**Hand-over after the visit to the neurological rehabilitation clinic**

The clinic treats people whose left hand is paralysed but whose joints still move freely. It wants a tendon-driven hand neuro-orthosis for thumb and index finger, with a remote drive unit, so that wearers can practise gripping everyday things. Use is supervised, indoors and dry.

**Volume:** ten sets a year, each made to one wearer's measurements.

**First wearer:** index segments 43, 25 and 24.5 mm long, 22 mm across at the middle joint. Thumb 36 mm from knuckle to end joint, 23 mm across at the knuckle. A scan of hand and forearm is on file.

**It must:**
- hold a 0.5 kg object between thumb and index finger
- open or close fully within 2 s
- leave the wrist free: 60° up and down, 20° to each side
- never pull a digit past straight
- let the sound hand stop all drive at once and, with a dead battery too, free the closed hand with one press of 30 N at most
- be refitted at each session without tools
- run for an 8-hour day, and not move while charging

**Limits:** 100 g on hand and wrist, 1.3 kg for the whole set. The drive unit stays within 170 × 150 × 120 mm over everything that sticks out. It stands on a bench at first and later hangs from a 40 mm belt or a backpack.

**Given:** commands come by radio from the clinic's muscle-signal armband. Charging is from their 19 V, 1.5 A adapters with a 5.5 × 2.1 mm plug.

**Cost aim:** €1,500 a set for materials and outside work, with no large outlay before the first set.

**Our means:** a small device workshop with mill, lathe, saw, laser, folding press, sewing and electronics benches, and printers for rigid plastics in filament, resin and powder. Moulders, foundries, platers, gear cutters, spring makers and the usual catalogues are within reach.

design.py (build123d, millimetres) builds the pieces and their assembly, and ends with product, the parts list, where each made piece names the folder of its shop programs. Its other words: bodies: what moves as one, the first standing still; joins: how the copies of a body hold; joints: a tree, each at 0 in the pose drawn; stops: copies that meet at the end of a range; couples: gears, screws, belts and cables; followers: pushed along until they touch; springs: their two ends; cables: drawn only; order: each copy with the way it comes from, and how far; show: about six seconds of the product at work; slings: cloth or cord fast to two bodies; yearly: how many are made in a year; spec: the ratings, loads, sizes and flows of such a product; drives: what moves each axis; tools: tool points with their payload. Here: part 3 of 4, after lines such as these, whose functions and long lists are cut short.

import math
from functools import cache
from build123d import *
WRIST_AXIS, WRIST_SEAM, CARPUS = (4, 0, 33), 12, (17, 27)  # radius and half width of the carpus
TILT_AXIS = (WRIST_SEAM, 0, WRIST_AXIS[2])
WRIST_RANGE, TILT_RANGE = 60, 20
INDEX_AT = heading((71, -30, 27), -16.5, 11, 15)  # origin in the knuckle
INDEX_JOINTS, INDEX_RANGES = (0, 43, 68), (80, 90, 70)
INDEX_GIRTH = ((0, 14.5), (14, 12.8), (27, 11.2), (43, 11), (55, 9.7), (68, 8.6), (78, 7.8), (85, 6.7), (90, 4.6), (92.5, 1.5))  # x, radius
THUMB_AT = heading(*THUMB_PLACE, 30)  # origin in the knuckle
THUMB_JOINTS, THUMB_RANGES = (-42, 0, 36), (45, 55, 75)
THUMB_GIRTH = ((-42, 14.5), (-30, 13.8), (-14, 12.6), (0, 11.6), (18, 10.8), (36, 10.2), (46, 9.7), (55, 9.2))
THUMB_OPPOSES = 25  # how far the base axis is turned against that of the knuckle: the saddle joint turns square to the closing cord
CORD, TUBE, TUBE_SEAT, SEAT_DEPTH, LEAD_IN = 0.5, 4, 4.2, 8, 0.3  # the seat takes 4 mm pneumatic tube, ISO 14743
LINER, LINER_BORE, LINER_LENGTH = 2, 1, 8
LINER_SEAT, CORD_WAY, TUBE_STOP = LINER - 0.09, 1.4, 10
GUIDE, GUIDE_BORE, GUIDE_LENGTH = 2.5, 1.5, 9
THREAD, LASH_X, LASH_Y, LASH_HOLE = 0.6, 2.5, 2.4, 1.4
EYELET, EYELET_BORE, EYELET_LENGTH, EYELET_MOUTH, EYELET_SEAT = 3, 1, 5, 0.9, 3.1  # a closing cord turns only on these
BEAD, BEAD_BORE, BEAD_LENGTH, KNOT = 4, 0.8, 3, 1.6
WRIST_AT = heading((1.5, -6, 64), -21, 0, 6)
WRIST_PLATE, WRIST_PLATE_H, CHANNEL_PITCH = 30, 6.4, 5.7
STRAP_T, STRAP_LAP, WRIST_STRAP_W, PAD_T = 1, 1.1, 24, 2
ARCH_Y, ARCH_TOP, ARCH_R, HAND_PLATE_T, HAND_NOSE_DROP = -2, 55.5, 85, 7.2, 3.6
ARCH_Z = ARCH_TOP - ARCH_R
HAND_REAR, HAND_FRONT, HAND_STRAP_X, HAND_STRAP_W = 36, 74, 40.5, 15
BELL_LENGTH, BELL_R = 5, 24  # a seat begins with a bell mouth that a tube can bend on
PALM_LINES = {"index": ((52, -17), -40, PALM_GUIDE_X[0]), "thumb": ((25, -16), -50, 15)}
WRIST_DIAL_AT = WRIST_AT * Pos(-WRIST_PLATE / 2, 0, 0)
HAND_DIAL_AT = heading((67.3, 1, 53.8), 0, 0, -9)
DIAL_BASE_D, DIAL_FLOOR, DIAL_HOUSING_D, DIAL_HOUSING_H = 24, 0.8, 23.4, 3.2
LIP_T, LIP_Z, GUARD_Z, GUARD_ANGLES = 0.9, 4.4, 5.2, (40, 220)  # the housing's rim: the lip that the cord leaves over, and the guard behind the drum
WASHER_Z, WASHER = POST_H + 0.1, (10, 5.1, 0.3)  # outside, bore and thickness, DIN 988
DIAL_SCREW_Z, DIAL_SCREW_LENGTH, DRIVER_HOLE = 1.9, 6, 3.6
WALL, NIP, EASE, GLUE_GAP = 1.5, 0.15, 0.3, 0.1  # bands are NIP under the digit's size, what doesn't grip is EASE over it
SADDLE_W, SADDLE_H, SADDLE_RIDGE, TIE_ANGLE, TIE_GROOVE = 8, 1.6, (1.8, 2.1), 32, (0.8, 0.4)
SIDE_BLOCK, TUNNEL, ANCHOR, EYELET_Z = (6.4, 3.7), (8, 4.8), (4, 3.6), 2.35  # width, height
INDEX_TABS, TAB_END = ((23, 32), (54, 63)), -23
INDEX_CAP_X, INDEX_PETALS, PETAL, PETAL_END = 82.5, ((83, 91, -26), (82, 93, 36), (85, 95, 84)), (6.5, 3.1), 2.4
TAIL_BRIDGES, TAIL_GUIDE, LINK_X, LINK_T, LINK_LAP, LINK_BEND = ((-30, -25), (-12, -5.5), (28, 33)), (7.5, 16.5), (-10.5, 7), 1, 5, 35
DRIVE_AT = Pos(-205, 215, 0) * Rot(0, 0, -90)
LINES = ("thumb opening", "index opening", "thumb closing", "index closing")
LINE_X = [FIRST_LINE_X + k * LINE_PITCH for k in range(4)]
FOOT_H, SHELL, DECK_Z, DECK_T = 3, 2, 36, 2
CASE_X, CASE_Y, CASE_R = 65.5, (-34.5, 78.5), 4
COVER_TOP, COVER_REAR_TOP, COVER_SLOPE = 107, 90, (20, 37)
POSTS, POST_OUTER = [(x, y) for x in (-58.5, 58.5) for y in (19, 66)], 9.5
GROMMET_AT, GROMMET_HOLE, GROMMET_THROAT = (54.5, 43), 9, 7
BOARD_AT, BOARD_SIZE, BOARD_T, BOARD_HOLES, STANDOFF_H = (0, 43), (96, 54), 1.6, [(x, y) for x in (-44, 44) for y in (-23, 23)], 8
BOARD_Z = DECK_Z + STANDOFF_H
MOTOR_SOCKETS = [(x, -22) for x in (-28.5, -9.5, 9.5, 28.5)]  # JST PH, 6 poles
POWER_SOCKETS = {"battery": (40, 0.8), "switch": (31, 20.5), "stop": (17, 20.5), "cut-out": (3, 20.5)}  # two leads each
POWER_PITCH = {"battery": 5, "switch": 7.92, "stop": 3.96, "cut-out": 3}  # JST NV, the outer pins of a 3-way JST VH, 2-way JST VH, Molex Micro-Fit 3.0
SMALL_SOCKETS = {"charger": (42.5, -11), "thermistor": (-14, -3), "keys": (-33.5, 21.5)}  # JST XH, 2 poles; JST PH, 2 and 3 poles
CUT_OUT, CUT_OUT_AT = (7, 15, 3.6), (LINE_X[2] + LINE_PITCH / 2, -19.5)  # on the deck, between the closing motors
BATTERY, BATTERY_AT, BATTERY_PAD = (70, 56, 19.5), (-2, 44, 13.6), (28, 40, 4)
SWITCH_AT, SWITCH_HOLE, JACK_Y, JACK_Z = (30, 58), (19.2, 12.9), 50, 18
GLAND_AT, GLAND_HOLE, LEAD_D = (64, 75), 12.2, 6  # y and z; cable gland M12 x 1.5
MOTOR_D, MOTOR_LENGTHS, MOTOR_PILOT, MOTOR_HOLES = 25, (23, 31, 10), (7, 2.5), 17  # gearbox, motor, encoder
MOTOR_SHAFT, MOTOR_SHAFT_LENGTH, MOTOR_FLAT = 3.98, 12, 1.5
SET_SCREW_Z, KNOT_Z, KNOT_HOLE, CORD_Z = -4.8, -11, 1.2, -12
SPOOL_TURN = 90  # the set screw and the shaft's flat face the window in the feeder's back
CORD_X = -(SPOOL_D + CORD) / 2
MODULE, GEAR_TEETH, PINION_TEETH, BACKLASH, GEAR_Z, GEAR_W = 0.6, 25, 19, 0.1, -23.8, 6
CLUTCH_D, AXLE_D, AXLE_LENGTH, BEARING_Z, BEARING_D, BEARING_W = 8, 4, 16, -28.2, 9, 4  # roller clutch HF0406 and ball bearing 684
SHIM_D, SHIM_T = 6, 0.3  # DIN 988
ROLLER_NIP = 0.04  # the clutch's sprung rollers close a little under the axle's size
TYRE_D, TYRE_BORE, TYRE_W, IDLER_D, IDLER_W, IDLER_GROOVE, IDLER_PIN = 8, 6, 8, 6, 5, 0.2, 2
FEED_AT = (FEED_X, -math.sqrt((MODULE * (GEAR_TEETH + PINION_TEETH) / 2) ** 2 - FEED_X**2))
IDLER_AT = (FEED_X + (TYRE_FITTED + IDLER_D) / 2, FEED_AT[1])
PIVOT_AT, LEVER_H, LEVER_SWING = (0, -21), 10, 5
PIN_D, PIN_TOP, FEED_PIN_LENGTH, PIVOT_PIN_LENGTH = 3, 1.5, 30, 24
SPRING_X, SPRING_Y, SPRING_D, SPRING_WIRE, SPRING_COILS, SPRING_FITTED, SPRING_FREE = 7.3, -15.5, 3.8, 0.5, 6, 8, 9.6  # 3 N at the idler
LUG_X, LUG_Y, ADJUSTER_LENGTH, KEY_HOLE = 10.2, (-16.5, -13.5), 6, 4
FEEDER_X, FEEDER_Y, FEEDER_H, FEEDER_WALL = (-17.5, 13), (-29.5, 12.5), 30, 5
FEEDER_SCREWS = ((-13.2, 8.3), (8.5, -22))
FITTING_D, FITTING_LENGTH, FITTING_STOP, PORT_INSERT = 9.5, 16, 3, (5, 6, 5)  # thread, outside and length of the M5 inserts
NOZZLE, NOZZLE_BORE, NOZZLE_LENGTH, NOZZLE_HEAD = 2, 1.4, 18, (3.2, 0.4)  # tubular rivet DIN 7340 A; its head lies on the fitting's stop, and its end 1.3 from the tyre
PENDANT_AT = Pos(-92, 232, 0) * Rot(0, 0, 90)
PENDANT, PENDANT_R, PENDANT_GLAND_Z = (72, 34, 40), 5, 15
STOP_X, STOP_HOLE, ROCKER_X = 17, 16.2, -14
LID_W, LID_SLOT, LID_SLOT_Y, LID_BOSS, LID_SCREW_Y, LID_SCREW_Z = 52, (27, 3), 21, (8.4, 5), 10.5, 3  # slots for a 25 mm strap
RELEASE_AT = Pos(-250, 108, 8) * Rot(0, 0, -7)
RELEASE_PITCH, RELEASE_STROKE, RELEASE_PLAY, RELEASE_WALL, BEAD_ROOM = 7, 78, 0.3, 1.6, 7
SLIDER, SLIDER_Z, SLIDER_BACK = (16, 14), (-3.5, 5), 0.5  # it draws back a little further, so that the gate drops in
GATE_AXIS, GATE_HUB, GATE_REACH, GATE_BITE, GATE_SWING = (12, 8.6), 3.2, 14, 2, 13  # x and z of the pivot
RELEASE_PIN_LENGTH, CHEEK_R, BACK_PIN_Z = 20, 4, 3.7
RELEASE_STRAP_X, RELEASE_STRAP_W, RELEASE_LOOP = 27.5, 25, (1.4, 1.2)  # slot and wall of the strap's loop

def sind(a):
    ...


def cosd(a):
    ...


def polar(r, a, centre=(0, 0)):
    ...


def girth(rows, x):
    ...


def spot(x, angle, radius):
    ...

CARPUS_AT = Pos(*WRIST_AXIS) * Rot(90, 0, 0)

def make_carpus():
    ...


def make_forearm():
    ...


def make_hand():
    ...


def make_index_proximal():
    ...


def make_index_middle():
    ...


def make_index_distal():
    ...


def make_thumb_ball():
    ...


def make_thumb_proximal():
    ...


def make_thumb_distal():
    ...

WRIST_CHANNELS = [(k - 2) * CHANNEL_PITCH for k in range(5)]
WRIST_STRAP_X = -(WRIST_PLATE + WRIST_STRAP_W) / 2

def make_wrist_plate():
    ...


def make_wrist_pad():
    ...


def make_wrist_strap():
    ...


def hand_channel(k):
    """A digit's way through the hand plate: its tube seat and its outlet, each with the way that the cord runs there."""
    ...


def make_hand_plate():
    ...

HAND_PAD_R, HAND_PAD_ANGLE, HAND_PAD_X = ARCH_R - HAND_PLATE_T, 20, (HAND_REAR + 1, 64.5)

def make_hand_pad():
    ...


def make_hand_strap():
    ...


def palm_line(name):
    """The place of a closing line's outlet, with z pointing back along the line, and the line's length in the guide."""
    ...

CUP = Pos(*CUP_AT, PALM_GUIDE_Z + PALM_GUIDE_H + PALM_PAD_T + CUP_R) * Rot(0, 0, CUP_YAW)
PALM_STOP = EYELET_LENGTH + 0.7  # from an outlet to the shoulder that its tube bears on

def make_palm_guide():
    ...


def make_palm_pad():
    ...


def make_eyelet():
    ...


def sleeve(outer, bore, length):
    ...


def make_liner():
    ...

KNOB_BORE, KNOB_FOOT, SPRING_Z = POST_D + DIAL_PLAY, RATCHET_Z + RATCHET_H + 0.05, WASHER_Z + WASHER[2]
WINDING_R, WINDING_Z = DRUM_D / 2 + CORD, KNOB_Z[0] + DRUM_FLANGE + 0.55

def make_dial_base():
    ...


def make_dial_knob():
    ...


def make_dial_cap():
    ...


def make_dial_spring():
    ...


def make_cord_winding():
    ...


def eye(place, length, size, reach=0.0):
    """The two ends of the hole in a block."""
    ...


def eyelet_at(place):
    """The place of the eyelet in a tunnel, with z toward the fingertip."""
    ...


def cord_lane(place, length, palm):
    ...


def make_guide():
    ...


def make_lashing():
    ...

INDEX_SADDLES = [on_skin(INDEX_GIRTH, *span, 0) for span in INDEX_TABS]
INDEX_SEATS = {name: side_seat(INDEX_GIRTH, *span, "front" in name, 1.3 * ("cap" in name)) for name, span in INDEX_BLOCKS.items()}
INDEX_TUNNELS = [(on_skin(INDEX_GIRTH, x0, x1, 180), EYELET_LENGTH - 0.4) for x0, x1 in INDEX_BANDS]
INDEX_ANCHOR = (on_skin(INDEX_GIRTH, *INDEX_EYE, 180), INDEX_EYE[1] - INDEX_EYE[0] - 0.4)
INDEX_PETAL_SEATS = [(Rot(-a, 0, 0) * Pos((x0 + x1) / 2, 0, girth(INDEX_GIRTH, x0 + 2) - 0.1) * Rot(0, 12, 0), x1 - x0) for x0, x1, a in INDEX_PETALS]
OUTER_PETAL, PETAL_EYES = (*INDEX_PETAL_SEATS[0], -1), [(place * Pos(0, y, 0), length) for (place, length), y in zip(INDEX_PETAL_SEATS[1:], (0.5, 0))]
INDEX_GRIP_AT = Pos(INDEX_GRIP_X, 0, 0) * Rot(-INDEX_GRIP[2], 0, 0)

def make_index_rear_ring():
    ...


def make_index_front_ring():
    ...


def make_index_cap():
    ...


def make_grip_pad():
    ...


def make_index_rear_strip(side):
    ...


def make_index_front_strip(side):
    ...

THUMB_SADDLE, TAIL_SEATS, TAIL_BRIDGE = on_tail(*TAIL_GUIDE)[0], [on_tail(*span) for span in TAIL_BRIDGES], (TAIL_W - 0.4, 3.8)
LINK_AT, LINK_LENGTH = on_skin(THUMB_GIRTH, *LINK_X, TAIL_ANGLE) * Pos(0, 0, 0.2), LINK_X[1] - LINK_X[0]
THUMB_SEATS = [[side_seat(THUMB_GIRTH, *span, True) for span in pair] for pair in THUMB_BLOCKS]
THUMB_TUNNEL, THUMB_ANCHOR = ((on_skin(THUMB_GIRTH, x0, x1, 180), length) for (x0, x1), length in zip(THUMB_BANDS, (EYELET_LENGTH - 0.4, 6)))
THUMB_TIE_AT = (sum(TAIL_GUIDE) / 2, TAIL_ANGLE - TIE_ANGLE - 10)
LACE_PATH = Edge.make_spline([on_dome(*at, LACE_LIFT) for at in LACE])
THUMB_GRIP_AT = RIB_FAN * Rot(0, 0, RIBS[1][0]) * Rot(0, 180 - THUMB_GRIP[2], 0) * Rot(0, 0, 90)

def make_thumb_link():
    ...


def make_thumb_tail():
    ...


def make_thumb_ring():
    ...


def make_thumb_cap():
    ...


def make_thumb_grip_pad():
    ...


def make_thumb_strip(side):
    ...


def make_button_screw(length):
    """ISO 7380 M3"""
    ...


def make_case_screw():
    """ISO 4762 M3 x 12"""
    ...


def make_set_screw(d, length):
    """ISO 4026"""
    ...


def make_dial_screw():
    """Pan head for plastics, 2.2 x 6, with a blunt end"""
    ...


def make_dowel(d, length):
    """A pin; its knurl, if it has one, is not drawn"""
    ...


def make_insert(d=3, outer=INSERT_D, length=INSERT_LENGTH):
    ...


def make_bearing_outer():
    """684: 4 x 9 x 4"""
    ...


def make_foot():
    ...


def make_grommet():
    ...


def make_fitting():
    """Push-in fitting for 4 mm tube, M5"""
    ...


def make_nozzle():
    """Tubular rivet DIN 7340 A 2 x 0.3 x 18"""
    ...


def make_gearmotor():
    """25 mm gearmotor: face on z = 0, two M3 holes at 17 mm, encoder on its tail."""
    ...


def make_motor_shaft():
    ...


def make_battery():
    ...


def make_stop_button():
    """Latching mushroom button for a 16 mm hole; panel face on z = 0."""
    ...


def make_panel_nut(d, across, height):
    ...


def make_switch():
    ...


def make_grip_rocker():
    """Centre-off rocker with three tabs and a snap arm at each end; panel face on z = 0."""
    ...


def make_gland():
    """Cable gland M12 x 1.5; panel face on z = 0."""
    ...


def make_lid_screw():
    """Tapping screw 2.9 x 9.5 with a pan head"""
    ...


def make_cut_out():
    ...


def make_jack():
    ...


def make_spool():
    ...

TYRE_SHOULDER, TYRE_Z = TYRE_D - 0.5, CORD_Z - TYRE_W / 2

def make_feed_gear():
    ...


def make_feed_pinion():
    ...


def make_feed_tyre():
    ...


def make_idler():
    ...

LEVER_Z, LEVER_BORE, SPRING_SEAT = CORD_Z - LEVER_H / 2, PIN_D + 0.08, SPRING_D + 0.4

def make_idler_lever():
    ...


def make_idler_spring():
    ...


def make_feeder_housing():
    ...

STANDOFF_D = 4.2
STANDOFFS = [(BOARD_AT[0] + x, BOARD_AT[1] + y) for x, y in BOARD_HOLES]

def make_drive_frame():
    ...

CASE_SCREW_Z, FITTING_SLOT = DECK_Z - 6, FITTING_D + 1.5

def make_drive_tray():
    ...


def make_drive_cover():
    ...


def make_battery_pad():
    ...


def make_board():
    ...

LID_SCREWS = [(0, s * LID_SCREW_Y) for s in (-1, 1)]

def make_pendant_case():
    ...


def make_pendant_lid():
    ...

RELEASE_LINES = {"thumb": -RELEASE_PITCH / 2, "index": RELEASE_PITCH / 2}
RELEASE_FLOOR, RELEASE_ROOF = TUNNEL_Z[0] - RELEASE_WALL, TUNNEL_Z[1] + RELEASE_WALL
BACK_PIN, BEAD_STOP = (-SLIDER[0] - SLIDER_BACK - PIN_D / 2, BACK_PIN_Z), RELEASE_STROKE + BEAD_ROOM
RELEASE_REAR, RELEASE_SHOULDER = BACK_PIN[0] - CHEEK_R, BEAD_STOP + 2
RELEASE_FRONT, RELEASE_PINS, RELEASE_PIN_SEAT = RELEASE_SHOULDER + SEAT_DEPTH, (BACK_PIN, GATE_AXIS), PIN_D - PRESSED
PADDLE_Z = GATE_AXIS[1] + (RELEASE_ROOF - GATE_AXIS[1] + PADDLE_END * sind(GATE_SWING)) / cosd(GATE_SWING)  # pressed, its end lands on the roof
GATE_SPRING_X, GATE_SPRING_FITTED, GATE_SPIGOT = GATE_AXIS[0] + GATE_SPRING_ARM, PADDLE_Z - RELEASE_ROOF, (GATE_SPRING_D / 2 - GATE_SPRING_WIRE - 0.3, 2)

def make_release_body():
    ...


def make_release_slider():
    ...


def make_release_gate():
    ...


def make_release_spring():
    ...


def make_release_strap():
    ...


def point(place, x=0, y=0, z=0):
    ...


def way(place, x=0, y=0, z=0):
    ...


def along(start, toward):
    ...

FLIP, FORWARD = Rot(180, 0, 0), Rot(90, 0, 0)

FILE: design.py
DIALS = (WRIST_DIAL_AT, HAND_DIAL_AT)
DIAL_TURNS = (Rot(0, 0, 30), Rot(0, 0, 0))
SADDLES = [INDEX_AT * place for place in INDEX_SADDLES] + [THUMB_AT * THUMB_SADDLE]
FEEDERS = [DRIVE_AT * Pos(x, 0, DECK_Z) for x in LINE_X]
SPOOLS = [place * Rot(0, 0, SPOOL_TURN) for place in FEEDERS]
DECK, BOARD = DRIVE_AT * Pos(0, 0, DECK_Z), DRIVE_AT * Pos(*BOARD_AT, BOARD_Z)
FITTINGS = [place * Pos(CORD_X, FEEDER_Y[0], CORD_Z) * FORWARD for place in FEEDERS]
JACK = DRIVE_AT * Pos(CASE_X, JACK_Y, JACK_Z) * Rot(0, 90, 0)
SWITCH, STOP, ROCKER = DRIVE_AT * Pos(*SWITCH_AT, COVER_REAR_TOP), *(PENDANT_AT * Pos(x, 0, PENDANT[2]) for x in (STOP_X, ROCKER_X))
GLANDS = (DRIVE_AT * Pos(CASE_X, *GLAND_AT) * Rot(0, 90, 0), PENDANT_AT * Pos(-PENDANT[0] / 2, 0, PENDANT_GLAND_Z) * Rot(0, -90, 0) * Rot(0, 0, 90))
EYELETS = [palm_line(name)[0] * Pos(0, 0, -0.3) for name in PALM_LINES] + [INDEX_AT * eyelet_at(place) for place, _ in INDEX_TUNNELS] + [THUMB_AT * eyelet_at(THUMB_TUNNEL[0])]
CHANNEL_Z = -WRIST_PLATE_H / 2
LINERS = [WRIST_AT * Pos(-LINER_LENGTH, WRIST_CHANNELS[0], CHANNEL_Z) * Rot(0, 90, 0)]
LINERS += [along(outlet + out * 0.3, -out) for _, _, outlet, out in map(hand_channel, range(5))]
BEADS = [RELEASE_AT * Pos(BEAD_STOP - BEAD_LENGTH, y, 0) * Rot(0, 90, 0) for y in RELEASE_LINES.values()]
# A tooth of the gear and a gap of the pinion lie on the line between their axes
MESH = math.degrees(math.atan2(FEED_AT[1], FEED_AT[0]))

if __name__ == "__main__":
    dial_base, dial_knob, dial_cap, dial_spring, dial_washer = make_dial_base(), make_dial_knob(), make_dial_cap(), make_dial_spring(), sleeve(*WASHER)
    dial_screw, cord_winding, liner, guide, lashing, eyelet = make_dial_screw(), make_cord_winding(), make_liner(), make_guide(), make_lashing(), make_eyelet()
    nozzle, bead, gland, gland_nut, lid_screw = make_nozzle(), sleeve(BEAD, BEAD_BORE, BEAD_LENGTH), make_gland(), make_panel_nut(12, 18, 6), make_lid_screw()
    gearmotor, motor_shaft, spool, feed_gear, feed_pinion = make_gearmotor(), make_motor_shaft(), make_spool(), make_feed_gear(), make_feed_pinion()
    feed_tyre, idler, idler_lever, idler_spring, feeder_housing = make_feed_tyre(), make_idler(), make_idler_lever(), make_idler_spring(), make_feeder_housing()
    axle, idler_pin, shim = make_dowel(AXLE_D, AXLE_LENGTH), make_dowel(IDLER_PIN, LEVER_H), sleeve(SHIM_D, AXLE_D + 0.1, SHIM_T)
    feeder_pin, pivot_pin, release_pin = (make_dowel(PIN_D, length) for length in (FEED_PIN_LENGTH, PIVOT_PIN_LENGTH, RELEASE_PIN_LENGTH))
    clutch, bearing_inner, bearing_outer = sleeve(CLUTCH_D, AXLE_D - ROLLER_NIP, GEAR_W), sleeve(5.6, AXLE_D, BEARING_W), make_bearing_outer()
    button_screw, case_screw, spool_screw, adjuster = make_button_screw(6), make_case_screw(), make_set_screw(3, 4), make_set_screw(5, ADJUSTER_LENGTH)
    insert, port_insert, standoff, fitting, foot = make_insert(), make_insert(*PORT_INSERT), sleeve(STANDOFF_D, 3, STANDOFF_H), make_fitting(), make_foot()
    assembly = Compound(children=[
        make_forearm(),  # Forearm-1
        CARPUS_AT * make_carpus(),  # Carpus-1
        make_hand(),  # Hand-1
        INDEX_AT * make_index_proximal(),  # Index proximal-1
        INDEX_AT * make_index_middle(),  # Index middle-1
        INDEX_AT * make_index_distal(),  # Index distal-1
        make_thumb_ball(),  # Thumb ball-1
        THUMB_AT * make_thumb_proximal(),  # Thumb proximal-1
        THUMB_AT * make_thumb_distal(),  # Thumb distal-1
        WRIST_AT * make_wrist_plate(),  # Wrist plate-1
        WRIST_AT * Pos(-WRIST_PLATE / 2, 0, -WRIST_PLATE_H - PAD_T) * make_wrist_pad(),  # Wrist pad-1
        WRIST_AT * Pos(WRIST_STRAP_X, 0, 0) * make_wrist_strap(),  # Wrist strap-1
        make_hand_plate(),  # Hand plate-1

        Pos(HAND_PAD_X[0], ARCH_Y, ARCH_Z) * make_hand_pad(),  # Hand pad-1
        Pos(HAND_STRAP_X, 0, 0) * make_hand_strap(),  # Hand strap-1
        make_palm_guide(),  # Palm guide-1
        CUP * make_palm_pad(),  # Palm pad-1
        *[place * eyelet for place in EYELETS],  # Eyelet
        *[place * liner for place in LINERS],  # Liner
        *[place * dial_base for place in DIALS],  # Dial base
        *[place * dial_knob for place in DIALS],  # Dial knob
        *[place * Pos(0, 0, WASHER_Z) * dial_washer for place in DIALS],  # Dial washer
        *[place * Pos(0, 0, SPRING_Z) * dial_spring for place in DIALS],  # Dial spring
        *[place * turn * dial_cap for place, turn in zip(DIALS, DIAL_TURNS)],  # Dial cap
        *[place * Pos(0, 0, DIAL_SCREW_Z) * FLIP * dial_screw for place in DIALS],  # Dial screw
        *[place * Pos(0, 0, WINDING_Z) * cord_winding for place in DIALS],  # Cord winding
        INDEX_AT * make_index_rear_ring(),  # Index rear ring-1
        INDEX_AT * make_index_front_ring(),  # Index front ring-1
        INDEX_AT * make_index_cap(),  # Index cap-1
        THUMB_AT * make_thumb_tail(),  # Thumb tail-1
        THUMB_AT * LINK_AT * make_thumb_link(),  # Thumb link-1
        THUMB_AT * make_thumb_ring(),  # Thumb ring-1
        THUMB_AT * make_thumb_cap(),  # Thumb cap-1
        *[place * Pos(-GUIDE_LENGTH / 2, 0, SADDLE_H + GUIDE / 2) * Rot(0, 90, 0) * guide for place in SADDLES],  # Cord guide
        *[place * Plane.YZ.offset(x).location * lashing for place in SADDLES for x in (-LASH_X, LASH_X)],  # Lashing
        INDEX_AT * INDEX_GRIP_AT * make_grip_pad(),  # Grip pad-1
        THUMB_AT * THUMB_GRIP_AT * make_thumb_grip_pad(),  # Thumb grip pad-1
        INDEX_AT * make_index_rear_strip("inner"),  # Rear inner strip-1
        INDEX_AT * make_index_rear_strip("outer"),  # Rear outer strip-1
        INDEX_AT * make_index_front_strip("inner"),  # Front inner strip-1
        INDEX_AT * make_index_front_strip("outer"),  # Front outer strip-1
        THUMB_AT * make_thumb_strip(0),  # Thumb near strip-1
        THUMB_AT * make_thumb_strip(1),  # Thumb far strip-1
        DRIVE_AT * make_drive_tray(),  # Drive tray-1
        DECK * make_drive_frame(),  # Drive frame-1
        DRIVE_AT * make_drive_cover(),  # Drive cover-1
        *[place * Pos(0, 0, DECK_T) * gearmotor for place in FEEDERS],  # Gearmotor
        *[place * Pos(0, 0, DECK_T) * motor_shaft for place in SPOOLS],  # Motor shaft
        *[place * Pos(s * MOTOR_HOLES / 2, 0, 0) * FLIP * button_screw for place in FEEDERS for s in (-1, 1)],  # Motor screw
        *[place * spool for place in SPOOLS],  # Spool
        *[place * Pos(MOTOR_FLAT + 4, 0, SET_SCREW_Z) * Rot(0, 90, 0) * spool_screw for place in SPOOLS],  # Spool screw
        *[place * Pos(0, 0, BEARING_Z) * axle for place in FEEDERS],  # Spool axle
        *[place * feeder_housing for place in FEEDERS],  # Feeder housing
        *[place * Pos(0, 0, BEARING_Z) * bearing_outer for place in FEEDERS],  # Bearing outer ring
        *[place * Pos(0, 0, BEARING_Z) * bearing_inner for place in FEEDERS],  # Bearing inner ring
        *[place * Pos(0, 0, BEARING_Z + BEARING_W) * shim for place in FEEDERS],  # Shim
        *[place * Pos(0, 0, GEAR_Z) * clutch for place in FEEDERS],  # Clutch
        *[place * Pos(0, 0, GEAR_Z) * Rot(0, 0, MESH) * feed_gear for place in FEEDERS],  # Feed gear
        *[place * Pos(*FEED_AT, GEAR_Z) * Rot(0, 0, MESH + 180 + 180 / PINION_TEETH) * feed_pinion for place in FEEDERS],  # Feed pinion
        *[place * Pos(*FEED_AT, TYRE_Z) * feed_tyre for place in FEEDERS],  # Feed tyre
        *[place * Pos(*FEED_AT, PIN_TOP - FEED_PIN_LENGTH) * feeder_pin for place in FEEDERS],  # Feeder pin
        *[place * Pos(*PIVOT_AT, PIN_TOP - PIVOT_PIN_LENGTH) * pivot_pin for place in FEEDERS],  # Pivot pin
        *[place * idler_lever for place in FEEDERS],  # Idler lever
        *[place * Pos(*IDLER_AT, CORD_Z - IDLER_W / 2) * idler for place in FEEDERS],  # Idler
        *[place * Pos(*IDLER_AT, LEVER_Z) * idler_pin for place in FEEDERS],  # Idler pin
        *[place * Pos(SPRING_X, SPRING_Y, CORD_Z) * FORWARD * idler_spring for place in FEEDERS],  # Idler spring
        *[place * Pos(SPRING_X, SPRING_Y - SPRING_FITTED - ADJUSTER_LENGTH, CORD_Z) * FORWARD * adjuster for place in FEEDERS],  # Adjuster
        *[place * Pos(*at, 0) * insert for place in FEEDERS for at in FEEDER_SCREWS],  # Insert
        *[DECK * Pos(*at, DECK_T) * FLIP * insert for at in POSTS],  # Insert
        *[place * Pos(*at, DECK_T) * button_screw for place in FEEDERS for at in FEEDER_SCREWS],  # Feeder screw
        *[place * port_insert for place in FITTINGS],  # Fitting insert
        *[place * Pos(SPRING_X, FEEDER_Y[0], CORD_Z) * FORWARD * port_insert for place in FEEDERS],  # Adjuster insert
        *[place * fitting for place in FITTINGS],  # Fitting
        *[place * Pos(0, 0, FITTING_STOP) * nozzle for place in FITTINGS],  # Nozzle
        DECK * Pos(*CUT_OUT_AT, DECK_T) * make_cut_out(),  # Thermal cut-out-1
        *[DECK * Pos(*at, 0) * standoff for at in STANDOFFS],  # Standoff
        BOARD * make_board(),  # Board-1
        *[BOARD * Pos(*at, BOARD_T) * button_screw for at in BOARD_HOLES],  # Board screw
        DECK * Pos(*GROMMET_AT, 0) * make_grommet(),  # Grommet-1
        DRIVE_AT * Pos(*BATTERY_AT) * make_battery(),  # Battery-1
        DECK * Pos(*BATTERY_AT[:2], -BATTERY_PAD[2]) * make_battery_pad(),  # Battery pad-1
        SWITCH * make_switch(),  # Switch-1
        JACK * make_jack(),  # Charging socket-1
        JACK * Pos(0, 0, -SHELL - 4) * make_panel_nut(8, 13, 4),  # Socket nut-1
        *[DRIVE_AT * Pos(*at, CASE_SCREW_Z) * FLIP * case_screw for at in POSTS],  # Case screw
        *[DRIVE_AT * Pos(x, y, FOOT_H) * foot for x in (-46, 46) for y in (CASE_Y[0] + 12, CASE_Y[1] - 12)],  # Foot
        *[place * gland for place in GLANDS],  # Gland
        *[place * Pos(0, 0, -SHELL - 6) * gland_nut for place in GLANDS],  # Gland nut
        PENDANT_AT * make_pendant_case(),  # Pendant case-1
        PENDANT_AT * make_pendant_lid(),  # Pendant lid-1
        *[PENDANT_AT * Pos(*at, LID_SCREW_Z) * FLIP * lid_screw for at in LID_SCREWS],  # Lid screw
        STOP * make_stop_button(),  # Stop button-1
        STOP * Pos(0, 0, -SHELL - 4) * make_panel_nut(16, 19, 4),  # Stop nut-1
        ROCKER * make_grip_rocker(),  # Grip rocker-1
        RELEASE_AT * make_release_body(),  # Release body-1
        RELEASE_AT * make_release_slider(),  # Release slider-1
        RELEASE_AT * make_release_gate(),  # Release gate-1
        RELEASE_AT * Pos(GATE_SPRING_X, 0, RELEASE_ROOF) * make_release_spring(),  # Release spring-1
        *[RELEASE_AT * Pos(x, RELEASE_PIN_LENGTH / 2, z) * FORWARD * release_pin for x, z in RELEASE_PINS],  # Release pin
        RELEASE_AT * Pos(RELEASE_STRAP_X, 0, 0) * make_release_strap(),  # Release strap-1
        *[place * bead for place in BEADS],  # Stop bead
    ])


# ======== Tubes, cords and wires
def cable(d, finish, stations):
    """Stations are (body, place) or (body, place, direction); without one, the cable points from the station before to the next."""
    through = []
    for k, (body, at, *given) in enumerate(stations):
        before, after = (Vector(stations[j][1]) for j in (max(k - 1, 0), min(k + 1, len(stations) - 1)))
        toward = Vector(given[0]) if given else (Vector(at) - before).normalized() + (after - Vector(at)).normalized() if 0 < k < len(stations) - 1 else after - before
        through.append([body, [round(v, 2) for v in Vector(at)], [round(v, 3) for v in toward.normalized()]])
    return {"d": d, "finish": finish, "through": through}


def straight(body, start, end):
    return [(body, start, end - start), (body, end, end - start)]


def threaded(body, digit, place, length, size, back=False, aside=0.0):
    ends = eye(digit * place * Pos(0, aside, 0), length, size, 0.3)
    return straight(body, *(ends[::-1] if back else ends))


def guided(body, place):
    return straight(body, *[point(place, s * GUIDE_LENGTH / 2, 0, SADDLE_H + GUIDE / 2) for s in (-1, 1)])


def crossing(body, place, side, aside=0.0):
    return straight(body, *[point(place, aside, s * side * (SADDLE_W / 2 + 0.5), SADDLE_H - 0.35) for s in (-1, 1)])


def taut(stations, lead=2.5):
    """A cord under tension runs straight between its guides."""
    run = stations[:1]
    for before, after in zip(stations, stations[1:]):
        span = after[1] - before[1]
        if span.length > 5 * lead:
            run += [(before[0], before[1] + span.normalized() * lead, span), (after[0], after[1] - span.normalized() * lead, span)]
        run.append(after)
    return run


def free(body, *points):
    return [(body, Vector(p)) for p in points]


def over(body, digit, rows, *spots):
    return [(body, point(digit, *spot(x, a, girth(rows, x) + lift))) for x, a, lift in spots]


def in_wrist_plate(k, end):
    return straight("forearm", *[point(WRIST_AT, x, WRIST_CHANNELS[k], CHANNEL_Z) for x in (-WRIST_PLATE, end)])


def in_hand_plate(k):
    seat, ahead, *_ = hand_channel(k)
    return straight("hand", seat, seat + ahead * (BELL_LENGTH + SEAT_DEPTH))


def in_palm_guide(name):
    place, length = palm_line(name)
    return straight("hand", point(place, z=length + 2), point(place, z=PALM_STOP))


def in_release(body, name, start, end):
    return straight(body, *[point(RELEASE_AT, x, RELEASE_LINES[name]) for x in (start, end)])


def in_slider(name):
    return in_release("release slider", name, RELEASE_REAR - 6, SEAT_DEPTH - SLIDER[0])


def half_loop(k, x, y, z):
    """A tube's half circle from its fitting's line round to this place."""
    _, y0, z0 = FITTINGS[k].position
    return [("forearm", Vector(*polar((y0 - y) / 2, a, (x, (y0 + y) / 2)), z + (z0 - z) * (1 + sind(a)) / 2), (-sind(a), cosd(a), (z0 - z) / (y0 - y) * cosd(a))) for a in range(90, 271, 45)]


def in_eyelet(body, place, back=False):
    ends = [point(place), point(place, z=EYELET_LENGTH)]
    return straight(body, *(ends[::-1] if back else ends))


# The tubes are nylon 12, 4 x 2, glued into their seats; they are drawn 0.5 to 0.7 m long for the bench, and are cut to 1 m for a backpack
# The closing tubes reach the release in loops, which give the slider its stroke
TUBE_WAYS = (
    half_loop(0, -296, 78, 24) + free("forearm", (-190, 50, 54), (-125, 31, 66), (-72, 9.5, 66.5)) + in_wrist_plate(0, -TUBE_STOP),
    half_loop(1, -298, 87, 22) + free("forearm", (-188, 59, 52), (-122, 37, 65), (-67, 12, 66.5)) + in_wrist_plate(1, 0) + in_hand_plate(1),
    half_loop(2, -312, 110, 8) + in_slider("thumb"),
    half_loop(3, -312, 117, 8) + in_slider("index"))
TUBES = [straight("forearm", point(place, z=FITTING_STOP + NOZZLE_HEAD[1]), point(place, z=FITTING_LENGTH + 4)) + run for place, run in zip(FITTINGS, TUBE_WAYS)]
# From the release on, the closing tubes run free round the little finger's side of the wrist and side by side into the palm guide, so the wrist bends them gently
HAND_TUBES = [in_release("forearm", name, RELEASE_SHOULDER, RELEASE_FRONT) + [("forearm", Vector(at), toward)] + in_palm_guide(name)
              for name, at, toward in (("thumb", (-66, 66, 31), (10, -1.5, -1.8)), ("index", (-104, 81, 7), (10, -3, 0)))]


def on_index(name, back=False):
    body = {"rear": "index base", "front": "index middle", "cap": "index tip"}[name.split()[0]]
    return threaded(body, INDEX_AT, *cord_lane(*INDEX_SEATS[name]), SIDE_BLOCK, back)


def on_thumb(ring, side, back=False, aside=0.0):
    return threaded(("thumb base", "thumb tip")[ring], THUMB_AT, *cord_lane(*THUMB_SEATS[ring][side]), SIDE_BLOCK, back, aside)


def on_ribs():
    return [("thumb tip", point(THUMB_AT, *LACE_PATH @ (k / 14)), way(THUMB_AT, *LACE_PATH % (k / 14))) for k in range(15)]


def off_dial(body, dial, angle):
    """The cord's way over a dial's lip to the drum, which it meets at that angle."""
    drum, lip = polar(WINDING_R, angle), math.sqrt((DIAL_HOUSING_D / 2) ** 2 - WINDING_R**2)
    return straight(body, point(dial, *polar(lip, angle + 90, drum), LIP_Z + CORD / 2), point(dial, *drum, WINDING_Z))


# An opening cord turns in the cap and comes back to the dial, which sets its length; a closing cord is knotted at the cap
PAIR = CORD / 2 + 0.03  # two cords side by side in one hole
CORD_ENDS = (
    [("forearm", point(LINERS[0], z=LINER_LENGTH + 0.5), way(WRIST_AT, 1))]
    + threaded("thumb tail", THUMB_AT, *TAIL_SEATS[0], TAIL_BRIDGE) + threaded("thumb tail", THUMB_AT, *TAIL_SEATS[1], TAIL_BRIDGE) + guided("thumb base", SADDLES[2])
    + threaded("thumb base", THUMB_AT, *TAIL_SEATS[2], TAIL_BRIDGE) + on_ribs()
    + on_thumb(1, 0, True, -PAIR) + on_thumb(0, 0, True, -PAIR) + over("thumb base", THUMB_AT, THUMB_GIRTH, (12, 50, 1.5)) + crossing("thumb base", SADDLES[2], -1, -PAIR)
    + over("thumb base", THUMB_AT, THUMB_GIRTH, (7, -19, 2.4)) + over("thumb ball", THUMB_AT, THUMB_GIRTH, (-28, -14, 4.5))
    + [("forearm", point(WRIST_AT, 0.5, -23.5, -4))] + off_dial("forearm", WRIST_DIAL_AT, -128),
    [("hand", point(LINERS[2]), way(LINERS[2], z=-1))] + guided("index base", SADDLES[0]) + guided("index middle", SADDLES[1])
    + threaded("index tip", INDEX_AT, *PETAL_EYES[0], PETAL, False, PAIR) + threaded("index tip", INDEX_AT, *PETAL_EYES[1], PETAL, True)
    + [station for name in ("cap", "front", "rear") for station in on_index(f"{name} inner", True)] + off_dial("hand", HAND_DIAL_AT, -127),
    in_eyelet("hand", EYELETS[1], True) + free("thumb ball", (38, -51, 5.5)) + in_eyelet("thumb base", EYELETS[4]) + threaded("thumb tip", THUMB_AT, *THUMB_ANCHOR, ANCHOR),
    in_eyelet("hand", EYELETS[0], True) + in_eyelet("index base", EYELETS[2]) + in_eyelet("index middle", EYELETS[3]) + threaded("index tip", INDEX_AT, *INDEX_ANCHOR, ANCHOR))
CORDS = [[(f"{line} spool", point(place, CORD_X, 0, CORD_Z), way(place, y=-1)), ("forearm", point(place, CORD_X, FEEDER_Y[0], CORD_Z), way(place, y=-1))] + tube + more + taut(end)
         for line, place, tube, more, end in zip(LINES, FEEDERS, TUBES, ([], [], *HAND_TUBES), CORD_ENDS)]
# Short ties of the same cord, knotted at both ends, close each ring and cap on its digit
REAR_TIE, FRONT_TIE = ((sum(tab) / 2, TIE_ANGLE - 4, WALL + 0.2) for tab in INDEX_TABS)
TIES = (
    over("index base", INDEX_AT, INDEX_GIRTH, REAR_TIE) + crossing("index base", SADDLES[0], -1) + over("index base", INDEX_AT, INDEX_GIRTH, (27.5, -48, 1)) + on_index("rear outer"),
    on_index("front outer") + over("index middle", INDEX_AT, INDEX_GIRTH, (61.5, -48, 2)) + crossing("index middle", SADDLES[1], 1) + over("index middle", INDEX_AT, INDEX_GIRTH, FRONT_TIE),
    threaded("index tip", INDEX_AT, *PETAL_EYES[0], PETAL, False, -PAIR) + over("index tip", INDEX_AT, INDEX_GIRTH, (93, 10, 7.5)) + threaded("index tip", INDEX_AT, *cord_lane(*OUTER_PETAL), PETAL, True),
    on_thumb(0, 0, True, PAIR) + over("thumb base", THUMB_AT, THUMB_GIRTH, (12.8, 50, 1.5)) + crossing("thumb base", SADDLES[2], -1, PAIR) + over("thumb base", THUMB_AT, THUMB_GIRTH, (*THUMB_TIE_AT, WALL + 0.2)),
    on_thumb(1, 0, False, PAIR) + over("thumb tip", THUMB_AT, THUMB_GIRTH, (48.8, 30, 0.8), (48.5, 0, 0.6), (48.8, -42, 1.9), (48.9, -62, 1.9)) + on_thumb(1, 1, True, PAIR))
# Knots of the ties at the thumb's middle rib and on the index's cap, of the cord beside the hand dial, and behind each stop bead
KNOTS = (over("thumb tip", THUMB_AT, THUMB_GIRTH, (47, 3, 3), (48.6, -8, 4.4), (51.5, -17, 4.5)),
         straight("index tip", *[point(INDEX_AT * OUTER_PETAL[0], x, 0.5, PETAL[1] + KNOT / 2) for x in (0.5, 4)]),
         straight("hand", *[point(HAND_DIAL_AT, x, y, LIP_Z) for x, y in ((-2.5, -14.5), (-0.5, -12.6))]),
         *[straight("forearm", point(place, z=-2), point(place)) for place in BEADS])
# The ties' ends: along two petals of the index's cap, and twice round the thumb's near block with a bight left over
NEAR_BLOCK = THUMB_AT * THUMB_SEATS[1][0][0]
TIE_ENDS = (free("index tip", *[point(INDEX_AT * OUTER_PETAL[0], x, y, PETAL[1] + z) for x, y, z in ((-2, 0, 0.4), (2, 1, 0.5), (6.5, 0.8, 0.3))]),
            free("index tip", *[point(INDEX_AT * INDEX_PETAL_SEATS[1][0], x, y, PETAL[1] + 0.3) for x, y in ((-4.5, -1), (0, -2), (4.5, -0.5))]),
            *[free("thumb tip", *[point(NEAR_BLOCK, x, y, z) for x, z in ((-4.8, 2.6), (-4.4, 4), (0, 4), (4.4, 4), (4.8, 2.6))]) for y in (1.9, 2.5)],
            free("thumb tip", *[point(NEAR_BLOCK, *at) for at in ((-4.8, 2.2, 3), (-8.5, 4, 5), (-4, 6.5, 6.5), (4, 5.5, 6), (6.5, 1, 3.5), (5, -1.2, 2.3))]))


def over_guide(body, place, *points):
    return free(body, *[point(place, x, y, SADDLE_H + z) for x, y, z in points])


# The lashings' further turns: a hitch over each end of the index's guides, a loose end, and a diagonal and a side run on the thumb's guide
HITCH_Z = GUIDE + THREAD / 2
HITCHES = [over_guide(body, place, (s * LASH_X, -LASH_Y, 0), (s * 3.4, -1.4, 2), (s * 4.2, 0, HITCH_Z), (s * 3.4, 1.4, 2), (s * LASH_X, LASH_Y, 0))
           for body, place in zip(("index base", "index middle"), SADDLES) for s in (-1, 1)]
HITCHES += [over_guide("index middle", SADDLES[1], (-LASH_X, -5.2, -0.6), (-3.5, -6.5, -0.4), (-4.5, -7.5, -0.8)),
            over_guide("thumb base", SADDLES[2], (LASH_X, -LASH_Y, 0), (1.3, -1.4, 2), (0, 0, HITCH_Z), (-1.3, 1.4, 2), (-LASH_X, LASH_Y, 0)),
            over_guide("thumb base", SADDLES[2], (-LASH_X, LASH_Y, 0), (0, LASH_Y + 0.3, 0.5), (LASH_X, LASH_Y, 0))]


def wire(d, finish, *stations, place=DRIVE_AT):
    return cable(d, finish, [("forearm", point(place, *at), *(way(place, *toward) for toward in given)) for at, *given in stations])


def on_board(at, shift):
    return (BOARD_AT[0] + at[0] + shift[0], BOARD_AT[1] + at[1] + shift[1], BOARD_Z + BOARD_T)


DOWNWARD, ENCODER_Z = (0, 0, -1), DECK_Z + DECK_T + sum(MOTOR_LENGTHS[:2]) + 6
WIRES = []
for x, socket in zip(LINE_X, MOTOR_SOCKETS):
    for d, finish, shift in ((1.2, "red rubber", -5), (1.2, "black rubber", -3), (2.4, "grey rubber", 2)):
        WIRES.append(wire(d, finish, ((x + shift, 13.5, ENCODER_Z), (0, 1, 0)), ((x + shift, 22, ENCODER_Z - 10), DOWNWARD), (on_board(socket, (shift, 0)), DOWNWARD)))
BATTERY_END, BATTERY_MIDDLE = BATTERY_AT[0] + BATTERY[0] / 2, BATTERY_AT[2] + BATTERY[2] / 2
# The leads of switch and pendant lie in loops, so that the cover can be laid aside and unplugged
SWITCH_LOOP, PENDANT_LOOP = ((29, 48, 66), (27, 34, 70), (40, 28, 73), (53, 38, 74), (48, 54, 69), (38, 63, 64)), ((38, 71, 78), (8, 66, 78), (-8, 50, 76), (2, 36, 72), (12, 48, 68))
LEAD_END, PENDANT_END, BACKWARD, UPWARD = (CASE_X - 14, *GLAND_AT), (14 - PENDANT[0] / 2, 0, PENDANT_GLAND_Z), (-1, 0, 0), (0, 0, 1)


def through_grommet(x, y):
    return [((GROMMET_AT[0] + x, GROMMET_AT[1] + y, z), UPWARD) for z in (DECK_Z - 3, 58)]


for finish, s in (("black rubber", -1), ("red rubber", 1)):
    gx, gy = GROMMET_AT
    pole = {name: s * pitch / 2 for name, pitch in POWER_PITCH.items()}
    WIRES += [
        wire(1.8, finish, ((BATTERY_END, gy + s, BATTERY_MIDDLE), (1, 0, 0)), *through_grommet(-1, s), ((gx - 8, gy + 1.6 * s, 66), BACKWARD), (on_board(POWER_SOCKETS["battery"], (0, pole["battery"])), DOWNWARD)),
        wire(1.5, finish, ((CASE_X - 13, JACK_Y + 2 * s, JACK_Z), BACKWARD), ((gx - 7, JACK_Y - 2 + 2 * s, JACK_Z + 6), UPWARD), *through_grommet(1.2, 1.4 * s), ((gx - 4 - s, gy - 8, 66), (-1, -1, 0)),
             (on_board(SMALL_SOCKETS["charger"], (-1.25 * s, 0)), DOWNWARD)),
        wire(0.8, "grey rubber", ((BATTERY_END, gy + 3 * s, BATTERY_MIDDLE + 3), (1, 0, 0)), *through_grommet(1.6 + 0.7 * s, 0), ((gx - 12, gy + s, 71), BACKWARD), ((0, 41 + s, 66), BACKWARD),
             (on_board(SMALL_SOCKETS["thermistor"], (s, 0)), DOWNWARD)),
        wire(1.8, "red rubber", ((SWITCH_AT[0] + 3.5 * s, SWITCH_AT[1], COVER_REAR_TOP - 17.1), DOWNWARD), *[((x, y, z + s),) for x, y, z in SWITCH_LOOP], (on_board(POWER_SOCKETS["switch"], (pole["switch"], 0)), DOWNWARD)),
        wire(1.5, "red rubber", ((CUT_OUT_AT[0] + 1.5 * s, CUT_OUT_AT[1] + CUT_OUT[1] / 2, DECK_Z + DECK_T + 2), (0, 1, 0)), ((CUT_OUT_AT[0] + s, 0, 54), (0, 1, 2)), ((CUT_OUT_AT[0] - 6 + s, 30, 72), (-1, 2, 0)),
             ((6 + 2 * s, 54, 64), (-1, 2, -1)), (on_board(POWER_SOCKETS["cut-out"], (pole["cut-out"], 0)), DOWNWARD)),
        wire(1.8, "red rubber", (LEAD_END, BACKWARD), *[((x, y, z + s),) for x, y, z in PENDANT_LOOP], (on_board(POWER_SOCKETS["stop"], (pole["stop"], 0)), DOWNWARD)),
        wire(1.8, "red rubber", (PENDANT_END, (1, 0, 0)), ((-4, 2 * s, PENDANT_GLAND_Z), (1, 0, 0)), ((STOP_X - 7.5, 2 * s, PENDANT[2] - 22), (1, 0, 0)), place=PENDANT_AT)]
WIRES += [wire(1.2, "grey rubber", (PENDANT_END, (1, 0, 0)), ((ROCKER_X + x, 0, PENDANT[2] - 17.1), UPWARD), place=PENDANT_AT) for x in (-5, 0, 5)]
WIRES.append(wire(2.4, "grey rubber", (LEAD_END, BACKWARD), ((30, 73, 82), BACKWARD), ((-22, 66, 74),), (on_board(SMALL_SOCKETS["keys"], (0, 0)), DOWNWARD)))

# Two cores of 0.5 mm2 for the stop and three of 0.22 mm2 for the rocker, drawn short for the bench and cut to 1 m for a backpack
PENDANT_LEAD = (straight("forearm", point(GLANDS[0], z=-14), point(GLANDS[0], z=24)) + free("forearm", (-135, 99, 64), (-117, 88, 44), (-100, 99, 24), (-92, 126, 16))
                + straight("forearm", point(GLANDS[1], z=24), point(GLANDS[1], z=-14)))


# ======== The product
def named(piece, *numbers):
    return [f"{piece}-{k}" for k in numbers]


def made(material, finish, **more):
    return {"material": material, "finish": finish, **more}


def thread(male, d, pitch, start, end):
    return {"male": male, "d": d, "pitch": pitch, "from": list(start), "to": list(end)}


def hinge(name, on, moves, at, axis, **more):
    return {"name": name, "type": "hinge", "on": on, "moves": moves, "at": list(at), "axis": list(axis), **more}


def put(copies, toward, travel):
    return {"put": copies if isinstance(copies, list) else [copies], "from": list(toward), "travel": travel}


SKIN, BLACK, WHITE, RED, CORD_COLOUR = "#c99480 plastic", "black plastic", "white plastic", "#cc1f28 plastic", "#dde59c plastic"
MOTOR = "DC gear motor 25 mm, 12 V 0.9 A, 100:1, 0.4 N m at 110 rpm, with Hall encoder"
STOP_BUTTON = "latching mushroom stop button 16 mm, 10 A, normally closed"
REAR_STRIPS, FRONT_STRIPS = ([f"{span} {side} strip-1" for side in ("inner", "outer")] for span in ("Rear", "Front"))
THUMB_STRIPS = ["Thumb near strip-1", "Thumb far strip-1"]
PIECES = {
    **{name: {"bought": "the wearer's left arm", "prop": True, "material": "silicone", "finish": SKIN}
       for name in ("Forearm", "Carpus", "Hand", "Index proximal", "Index middle", "Index distal", "Thumb ball", "Thumb proximal", "Thumb distal")},
    "Wrist plate": made("PA12", BLACK), "Hand plate": made("PETG", BLACK), "Palm guide": made("PA12", BLACK),
    "Wrist strap": made("fabric", "black fabric", flexible=True), "Hand strap": made("fabric", "black fabric", flexible=True),
    "Wrist pad": made("foam", "black foam"), "Hand pad": made("foam", "black foam"), "Palm pad": made("foam", "black foam"),
    "Grip pad": made("rubber", "white rubber"), "Thumb grip pad": made("rubber", "#cc1f28 rubber"),
    "Dial base": made("PA12", BLACK), "Dial knob": made("PA12", BLACK), "Dial cap": made("PA12", BLACK),
    "Dial spring": made("stainless spring steel 301", "stainless steel"), "Dial washer": {"bought": "shim washer DIN 988, 5 x 10 x 0.3", "material": "steel", "finish": "steel"},
    "Index rear ring": made("PA12", WHITE, flexible=True), "Index front ring": made("PA12", WHITE, flexible=True), "Index cap": made("PA12", WHITE, flexible=True),
    "Thumb ring": made("PA12", RED, flexible=True), "Thumb cap": made("PA12", RED, flexible=True), "Thumb tail": made("PA12", RED), "Thumb link": made("rubber EPDM", RED),
    **{copy[:-2]: {"bought": "flat polyurethane cord 2.2 x 1.2, 85 Shore A, cut to length", "material": "TPE", "finish": RED if "Thumb" in copy else WHITE, "flexible": True}
       for copy in REAR_STRIPS + FRONT_STRIPS + THUMB_STRIPS},
    "Eyelet": {"bought": "polished alumina thread guide 3 x 1 x 5", "material": "ceramic", "finish": WHITE, "grams": 0.1},
    "Nozzle": {"bought": "tubular rivet DIN 7340 A 2 x 0.3 x 18", "material": "brass", "finish": "brass"},
    "Stop bead": {"bought": "brass bead 4 x 0.8 x 3", "material": "brass", "finish": "brass"},  # a closing cord goes once through it, and has a stopper knot behind it
    "Release body": made("PA12", BLACK), "Release slider": made("PA12", WHITE), "Release gate": made("PA12", RED),
    "Release spring": made("stainless spring steel 301", "stainless steel"), "Release strap": made("fabric", "black fabric", flexible=True),
    "Pendant case": made("PA12", "yellow plastic"), "Pendant lid": made("PA12", "dark grey plastic"), "Lid screw": {"bought": "TAPPING 2.9x9.5"},
    "Grip rocker": {"bought": "momentary rocker switch (on)-off-(on), for a 19.2 x 12.9 cut-out", "finish": BLACK, "grams": 4},
    "Gland": {"bought": "GLAND M12"}, "Gland nut": {"bought": "ISO4035 M12x1.5"},
    "Thermal cut-out": {"bought": "bimetal thermal cut-out, normally closed, 60 deg C, 5 A", "finish": WHITE, "grams": 2},
    "Liner": {"bought": "PTFE tube 2 x 1, cut 8 long", "material": "PTFE", "finish": "#bcd6e0 plastic"},
    "Cord guide": {"bought": "PTFE tube 2.5 x 1.5, cut 9 long", "material": "PTFE", "finish": "#dfe8f0 plastic"},
    "Lashing": {"bought": "waxed polyester twine 0.6", "material": "fabric", "finish": "black fabric"},
    "Cord winding": {"bought": "braided polyethylene line 0.5, wound", "material": "fabric", "finish": CORD_COLOUR},
    "Dial screw": {"bought": "thread-forming pan head screw for plastics 2.2 x 6", "material": "steel", "finish": "zinc steel",
                   "threads": [thread(True, 2.2, -0.98, (0, 0, 0), (0, 0, -DIAL_SCREW_LENGTH))]},
    "Drive tray": made("PA12", "dark grey plastic"), "Drive cover": made("PA12", WHITE), "Drive frame": made("aluminium 5052-H32", "aluminium"),
    "Feeder housing": made("PA12", WHITE),
    "Idler lever": made("PA12", BLACK), "Spool": made("aluminium 7075-T6", "aluminium"),
    "Feed gear": made("brass C360", "brass"), "Feed pinion": made("acetal (POM)", WHITE), "Idler": made("brass C360", "brass"),
    "Feed tyre": made("rubber NBR", "black rubber"), "Idler spring": made("spring steel", "steel"),
    "Board": made("FR4", "green"), "Battery pad": made("foam", "black foam"),
    "Gearmotor": {"bought": MOTOR, "material": "steel", "finish": "steel", "grams": 90,
                  "threads": [thread(False, 3, 0.5, (s * MOTOR_HOLES / 2, 0, 0), (s * MOTOR_HOLES / 2, 0, 5)) for s in (-1, 1)]},
    "Motor shaft": {"bought": MOTOR, "material": "steel", "finish": "steel", "grams": 2},
    "Clutch": {"bought": "one-way roller clutch HF0406, 4 x 8 x 6", "material": "steel", "finish": "steel", "grams": 1},
    "Bearing outer ring": {"bought": "BEARING 684"}, "Bearing inner ring": {"bought": "BEARING 684"},
    "Spool axle": {"bought": "hardened and ground pin 4 h6 x 16", "material": "bearing steel 100Cr6", "finish": "steel"},
    "Shim": {"bought": "shim washer DIN 988, 4 x 6 x 0.3", "material": "steel", "finish": "steel"},
    **{name: {"bought": f"steel pin {size}, knurled at one end", "material": "steel", "finish": "steel"}
       for name, size in (("Feeder pin", "3 x 30"), ("Pivot pin", "3 x 24"), ("Idler pin", "2 x 10"), ("Release pin", "3 x 20"))},
    # Motor, feeder and spool screws and the adjusters have a locking patch on their threads, which their names leave out
    "Motor screw": {"bought": "ISO7380 M3x6"}, "Feeder screw": {"bought": "ISO7380 M3x6"}, "Board screw": {"bought": "ISO7380 M3x6"},
    "Case screw": {"bought": "ISO4762 M3x12"}, "Spool screw": {"bought": "ISO4026 M3x4"}, "Adjuster": {"bought": "ISO4026 M5x6"},
    "Insert": {"bought": "INSERT M3x4"}, "Fitting insert": {"bought": "INSERT M5x5"}, "Adjuster insert": {"bought": "INSERT M5x5"},
    "Standoff": {"bought": "STANDOFF M3x8"}, "Foot": {"bought": "FOOT 10x3"},
    "Fitting": {"bought": "push-in fitting M5 for 4 mm tube", "material": "brass", "finish": "nickel", "grams": 4, "threads": [thread(True, 5, 0.8, (0, 0, 0), (0, 0, -4))]},
    "Grommet": {"bought": "rubber grommet 6 x 9 x 2", "material": "rubber", "finish": "black rubber"},
    "Battery": {"bought": "lithium-ion battery pack 3S1P 18650, 11.1 V 2.6 Ah 10 A, with protection board and thermistor", "finish": "blue plastic", "grams": 150},
    "Stop button": {"bought": STOP_BUTTON, "finish": "red plastic", "grams": 18, "threads": [thread(True, 16, 1, (0, 0, 0), (0, 0, -12))]},
    "Stop nut": {"bought": "panel nut M16 x 1", "material": "brass", "finish": "nickel", "threads": [thread(False, 16, 1, (0, 0, 0), (0, 0, 4))]},
    "Switch": {"bought": "SWITCH rocker"}, "Charging socket": {"bought": "JACK 5.5x2.1"}, "Socket nut": {"bought": "ISO4035 M8x1"},
}
for name, piece in PIECES.items():
    if "bought" not in piece:
        piece["folder"] = name.lower().replace(" ", "_")

BODIES = {
    "forearm": [], "carpus": ["Carpus-1"],
    "hand": ["Hand-1", "Hand plate-1", "Hand pad-1", "Hand strap-1", "Palm guide-1", "Palm pad-1", *named("Eyelet", 1, 2), *named("Liner", 2, 3, 4, 5, 6),
             "Dial base-2", "Dial cap-2", "Dial screw-2", "Dial spring-2"],
    "index base": ["Index proximal-1", "Index rear ring-1", "Cord guide-1", *named("Lashing", 1, 2), "Eyelet-3", *REAR_STRIPS],
    "index middle": ["Index middle-1", "Index front ring-1", "Cord guide-2", *named("Lashing", 3, 4), "Eyelet-4", *FRONT_STRIPS],
    "index tip": ["Index distal-1", "Index cap-1", "Grip pad-1"],
    "thumb ball": ["Thumb ball-1"],
    "thumb base": ["Thumb proximal-1", "Thumb ring-1", "Cord guide-3", *named("Lashing", 5, 6), "Eyelet-5", *THUMB_STRIPS],
    "thumb tail": ["Thumb tail-1", "Thumb link-1"],
    "thumb tip": ["Thumb distal-1", "Thumb cap-1", "Thumb grip pad-1"],
    "release gate": ["Release gate-1"], "release slider": ["Release slider-1"],
}
RINGS = ("Index rear ring-1", "Index front ring-1", "Thumb ring-1")
JOINS = [
    ["Wrist pad-1", "Wrist plate-1", "glue"], ["Hand pad-1", "Hand plate-1", "glue"], ["Dial base-1", "Wrist plate-1", "glue"], ["Dial base-2", "Hand plate-1", "glue"],
    # The wrist strap is folded round the plate's bars, and closes on itself by hook and loop, not by a knot
    ["Wrist strap-1", "Wrist plate-1", "tie"], ["Wrist strap-1", "Forearm-1", "clamp"],
    ["Hand strap-1", "Hand plate-1", "glue"], ["Hand strap-1", "Palm guide-1", "glue"], ["Palm pad-1", "Palm guide-1", "glue"],
    *[[f"Eyelet-{k}", other, "glue"] for k, other in enumerate(("Palm guide-1", "Palm guide-1", *RINGS), 1)],
    ["Liner-1", "Wrist plate-1", "press"], *[[liner_name, "Hand plate-1", "press"] for liner_name in named("Liner", 2, 3, 4, 5, 6)],
    ["Index rear ring-1", "Index proximal-1", "clamp"], ["Index front ring-1", "Index middle-1", "clamp"], ["Index cap-1", "Index distal-1", "clamp"],
    ["Thumb ring-1", "Thumb proximal-1", "clamp"], ["Thumb cap-1", "Thumb distal-1", "clamp"], ["Thumb link-1", "Thumb tail-1", "glue"], ["Thumb link-1", "Thumb ring-1", "glue"],
    ["Grip pad-1", "Index cap-1", "glue"], ["Thumb grip pad-1", "Thumb cap-1", "glue"],
    # A side strip is glued in every block, so that the closing cord's drag can't slide a ring along; it stretches up to a tenth as the digit bends
    *[[copy, ring, "glue"] for copies, ring in zip((REAR_STRIPS, FRONT_STRIPS, THUMB_STRIPS), RINGS) for copy in copies],
    *[[lashing_name, other, "tie"] for k, ring in enumerate(RINGS, 1) for lashing_name in named("Lashing", 2 * k - 1, 2 * k) for other in (f"Cord guide-{k}", ring)],
    *[[copy, "Drive frame-1", "press"] for copy in named("Standoff", 1, 2, 3, 4)],
    *[[copy, "Drive cover-1", "press"] for copy in named("Insert", 9, 10, 11, 12)],  # all inserts are knurled and melted in with a hot tip
    *[[copy, "Drive tray-1", "glue"] for copy in named("Foot", 1, 2, 3, 4)], ["Battery pad-1", "Drive frame-1", "glue"], ["Switch-1", "Drive cover-1", "snap"],
    ["Thermal cut-out-1", "Drive frame-1", "glue"], ["Grip rocker-1", "Pendant case-1", "snap"],
    *[[copy, "Release body-1", "press"] for copy in named("Release pin", 1, 2)], ["Release strap-1", "Release body-1", "glue"],
]
RAISED = {"wrist": 55}
JOINTS = [
    hinge("wrist", "forearm", "carpus", WRIST_AXIS, (0, -1, 0), range=[-WRIST_RANGE, WRIST_RANGE], holds_by="hand", lifted=True),
    hinge("wrist tilt", "carpus", "hand", TILT_AXIS, (0, 0, 1), range=[-TILT_RANGE, TILT_RANGE], holds_by="hand"),
    *[hinge(name, on, moves, point(INDEX_AT, x), way(INDEX_AT, y=1), range=[0, most], after=RAISED) for name, on, moves, x, most in zip(
        ("index knuckle", "index middle joint", "index end joint"), ("hand", "index base", "index middle"), ("index base", "index middle", "index tip"), INDEX_JOINTS, INDEX_RANGES)],
    *[hinge(name, on, moves, point(THUMB_AT, x), way(THUMB_AT * Rot(lean, 0, 0), y=1), range=[0, most], after=RAISED, **more) for name, on, moves, x, most, lean, more in zip(
        ("thumb base joint", "thumb knuckle", "thumb end joint"), ("hand", "thumb ball", "thumb base"), ("thumb ball", "thumb base", "thumb tip"),
        THUMB_JOINTS, THUMB_RANGES, (THUMB_OPPOSES, 0, 0), ({"flexes": "Thumb ball-1"}, {}, {}))],
    hinge("thumb tail", "thumb base", "thumb tail", point(THUMB_AT * LINK_AT, z=LINK_T / 2), way(THUMB_AT * LINK_AT, y=-1), range=[0, LINK_BEND], flexes="Thumb link-1", after=RAISED),
    hinge("release gate", "forearm", "release gate", point(RELEASE_AT, GATE_AXIS[0], 0, GATE_AXIS[1]), way(RELEASE_AT, y=1), range=[0, GATE_SWING]),
    {"name": "release slider", "type": "slide", "on": "forearm", "moves": "release slider", "at": list(point(RELEASE_AT, -SLIDER[0] / 2)), "axis": list(way(RELEASE_AT, x=1)),
     "range": [-SLIDER_BACK, RELEASE_STROKE], "after": {"release gate": GATE_SWING}, "holds_by": ["Release gate-1", "Release slider-1"]},
]
COUPLES = [{"follows": name, "drive": first, "ratio": most / whole, "cable": True} for first, whole, names, ranges in (
    ("index knuckle", INDEX_RANGES[0], ("index middle joint", "index end joint"), INDEX_RANGES[1:]),
    ("thumb base joint", THUMB_RANGES[0], ("thumb knuckle", "thumb end joint", "thumb tail"), (*THUMB_RANGES[1:], LINK_BEND))) for name, most in zip(names, ranges)]
STOPS = [*[{"joint": "release gate", "at": at, "between": ["Release gate-1", "Release body-1"]} for at in (0, GATE_SWING)],
         *[{"joint": "release slider", "at": at, "between": ["Release slider-1", other]} for at, other in ((-SLIDER_BACK, "Release pin-1"), (RELEASE_STROKE, "Release body-1"))]]
SPRINGS = [{"copy": "Release spring-1", "from": ["forearm", list(point(RELEASE_AT, GATE_SPRING_X, 0, RELEASE_ROOF))], "to": ["release gate", list(point(RELEASE_AT, GATE_SPRING_X, 0, PADDLE_Z))]}]
FOLLOWERS, DRIVES, ORDER = [], [], []
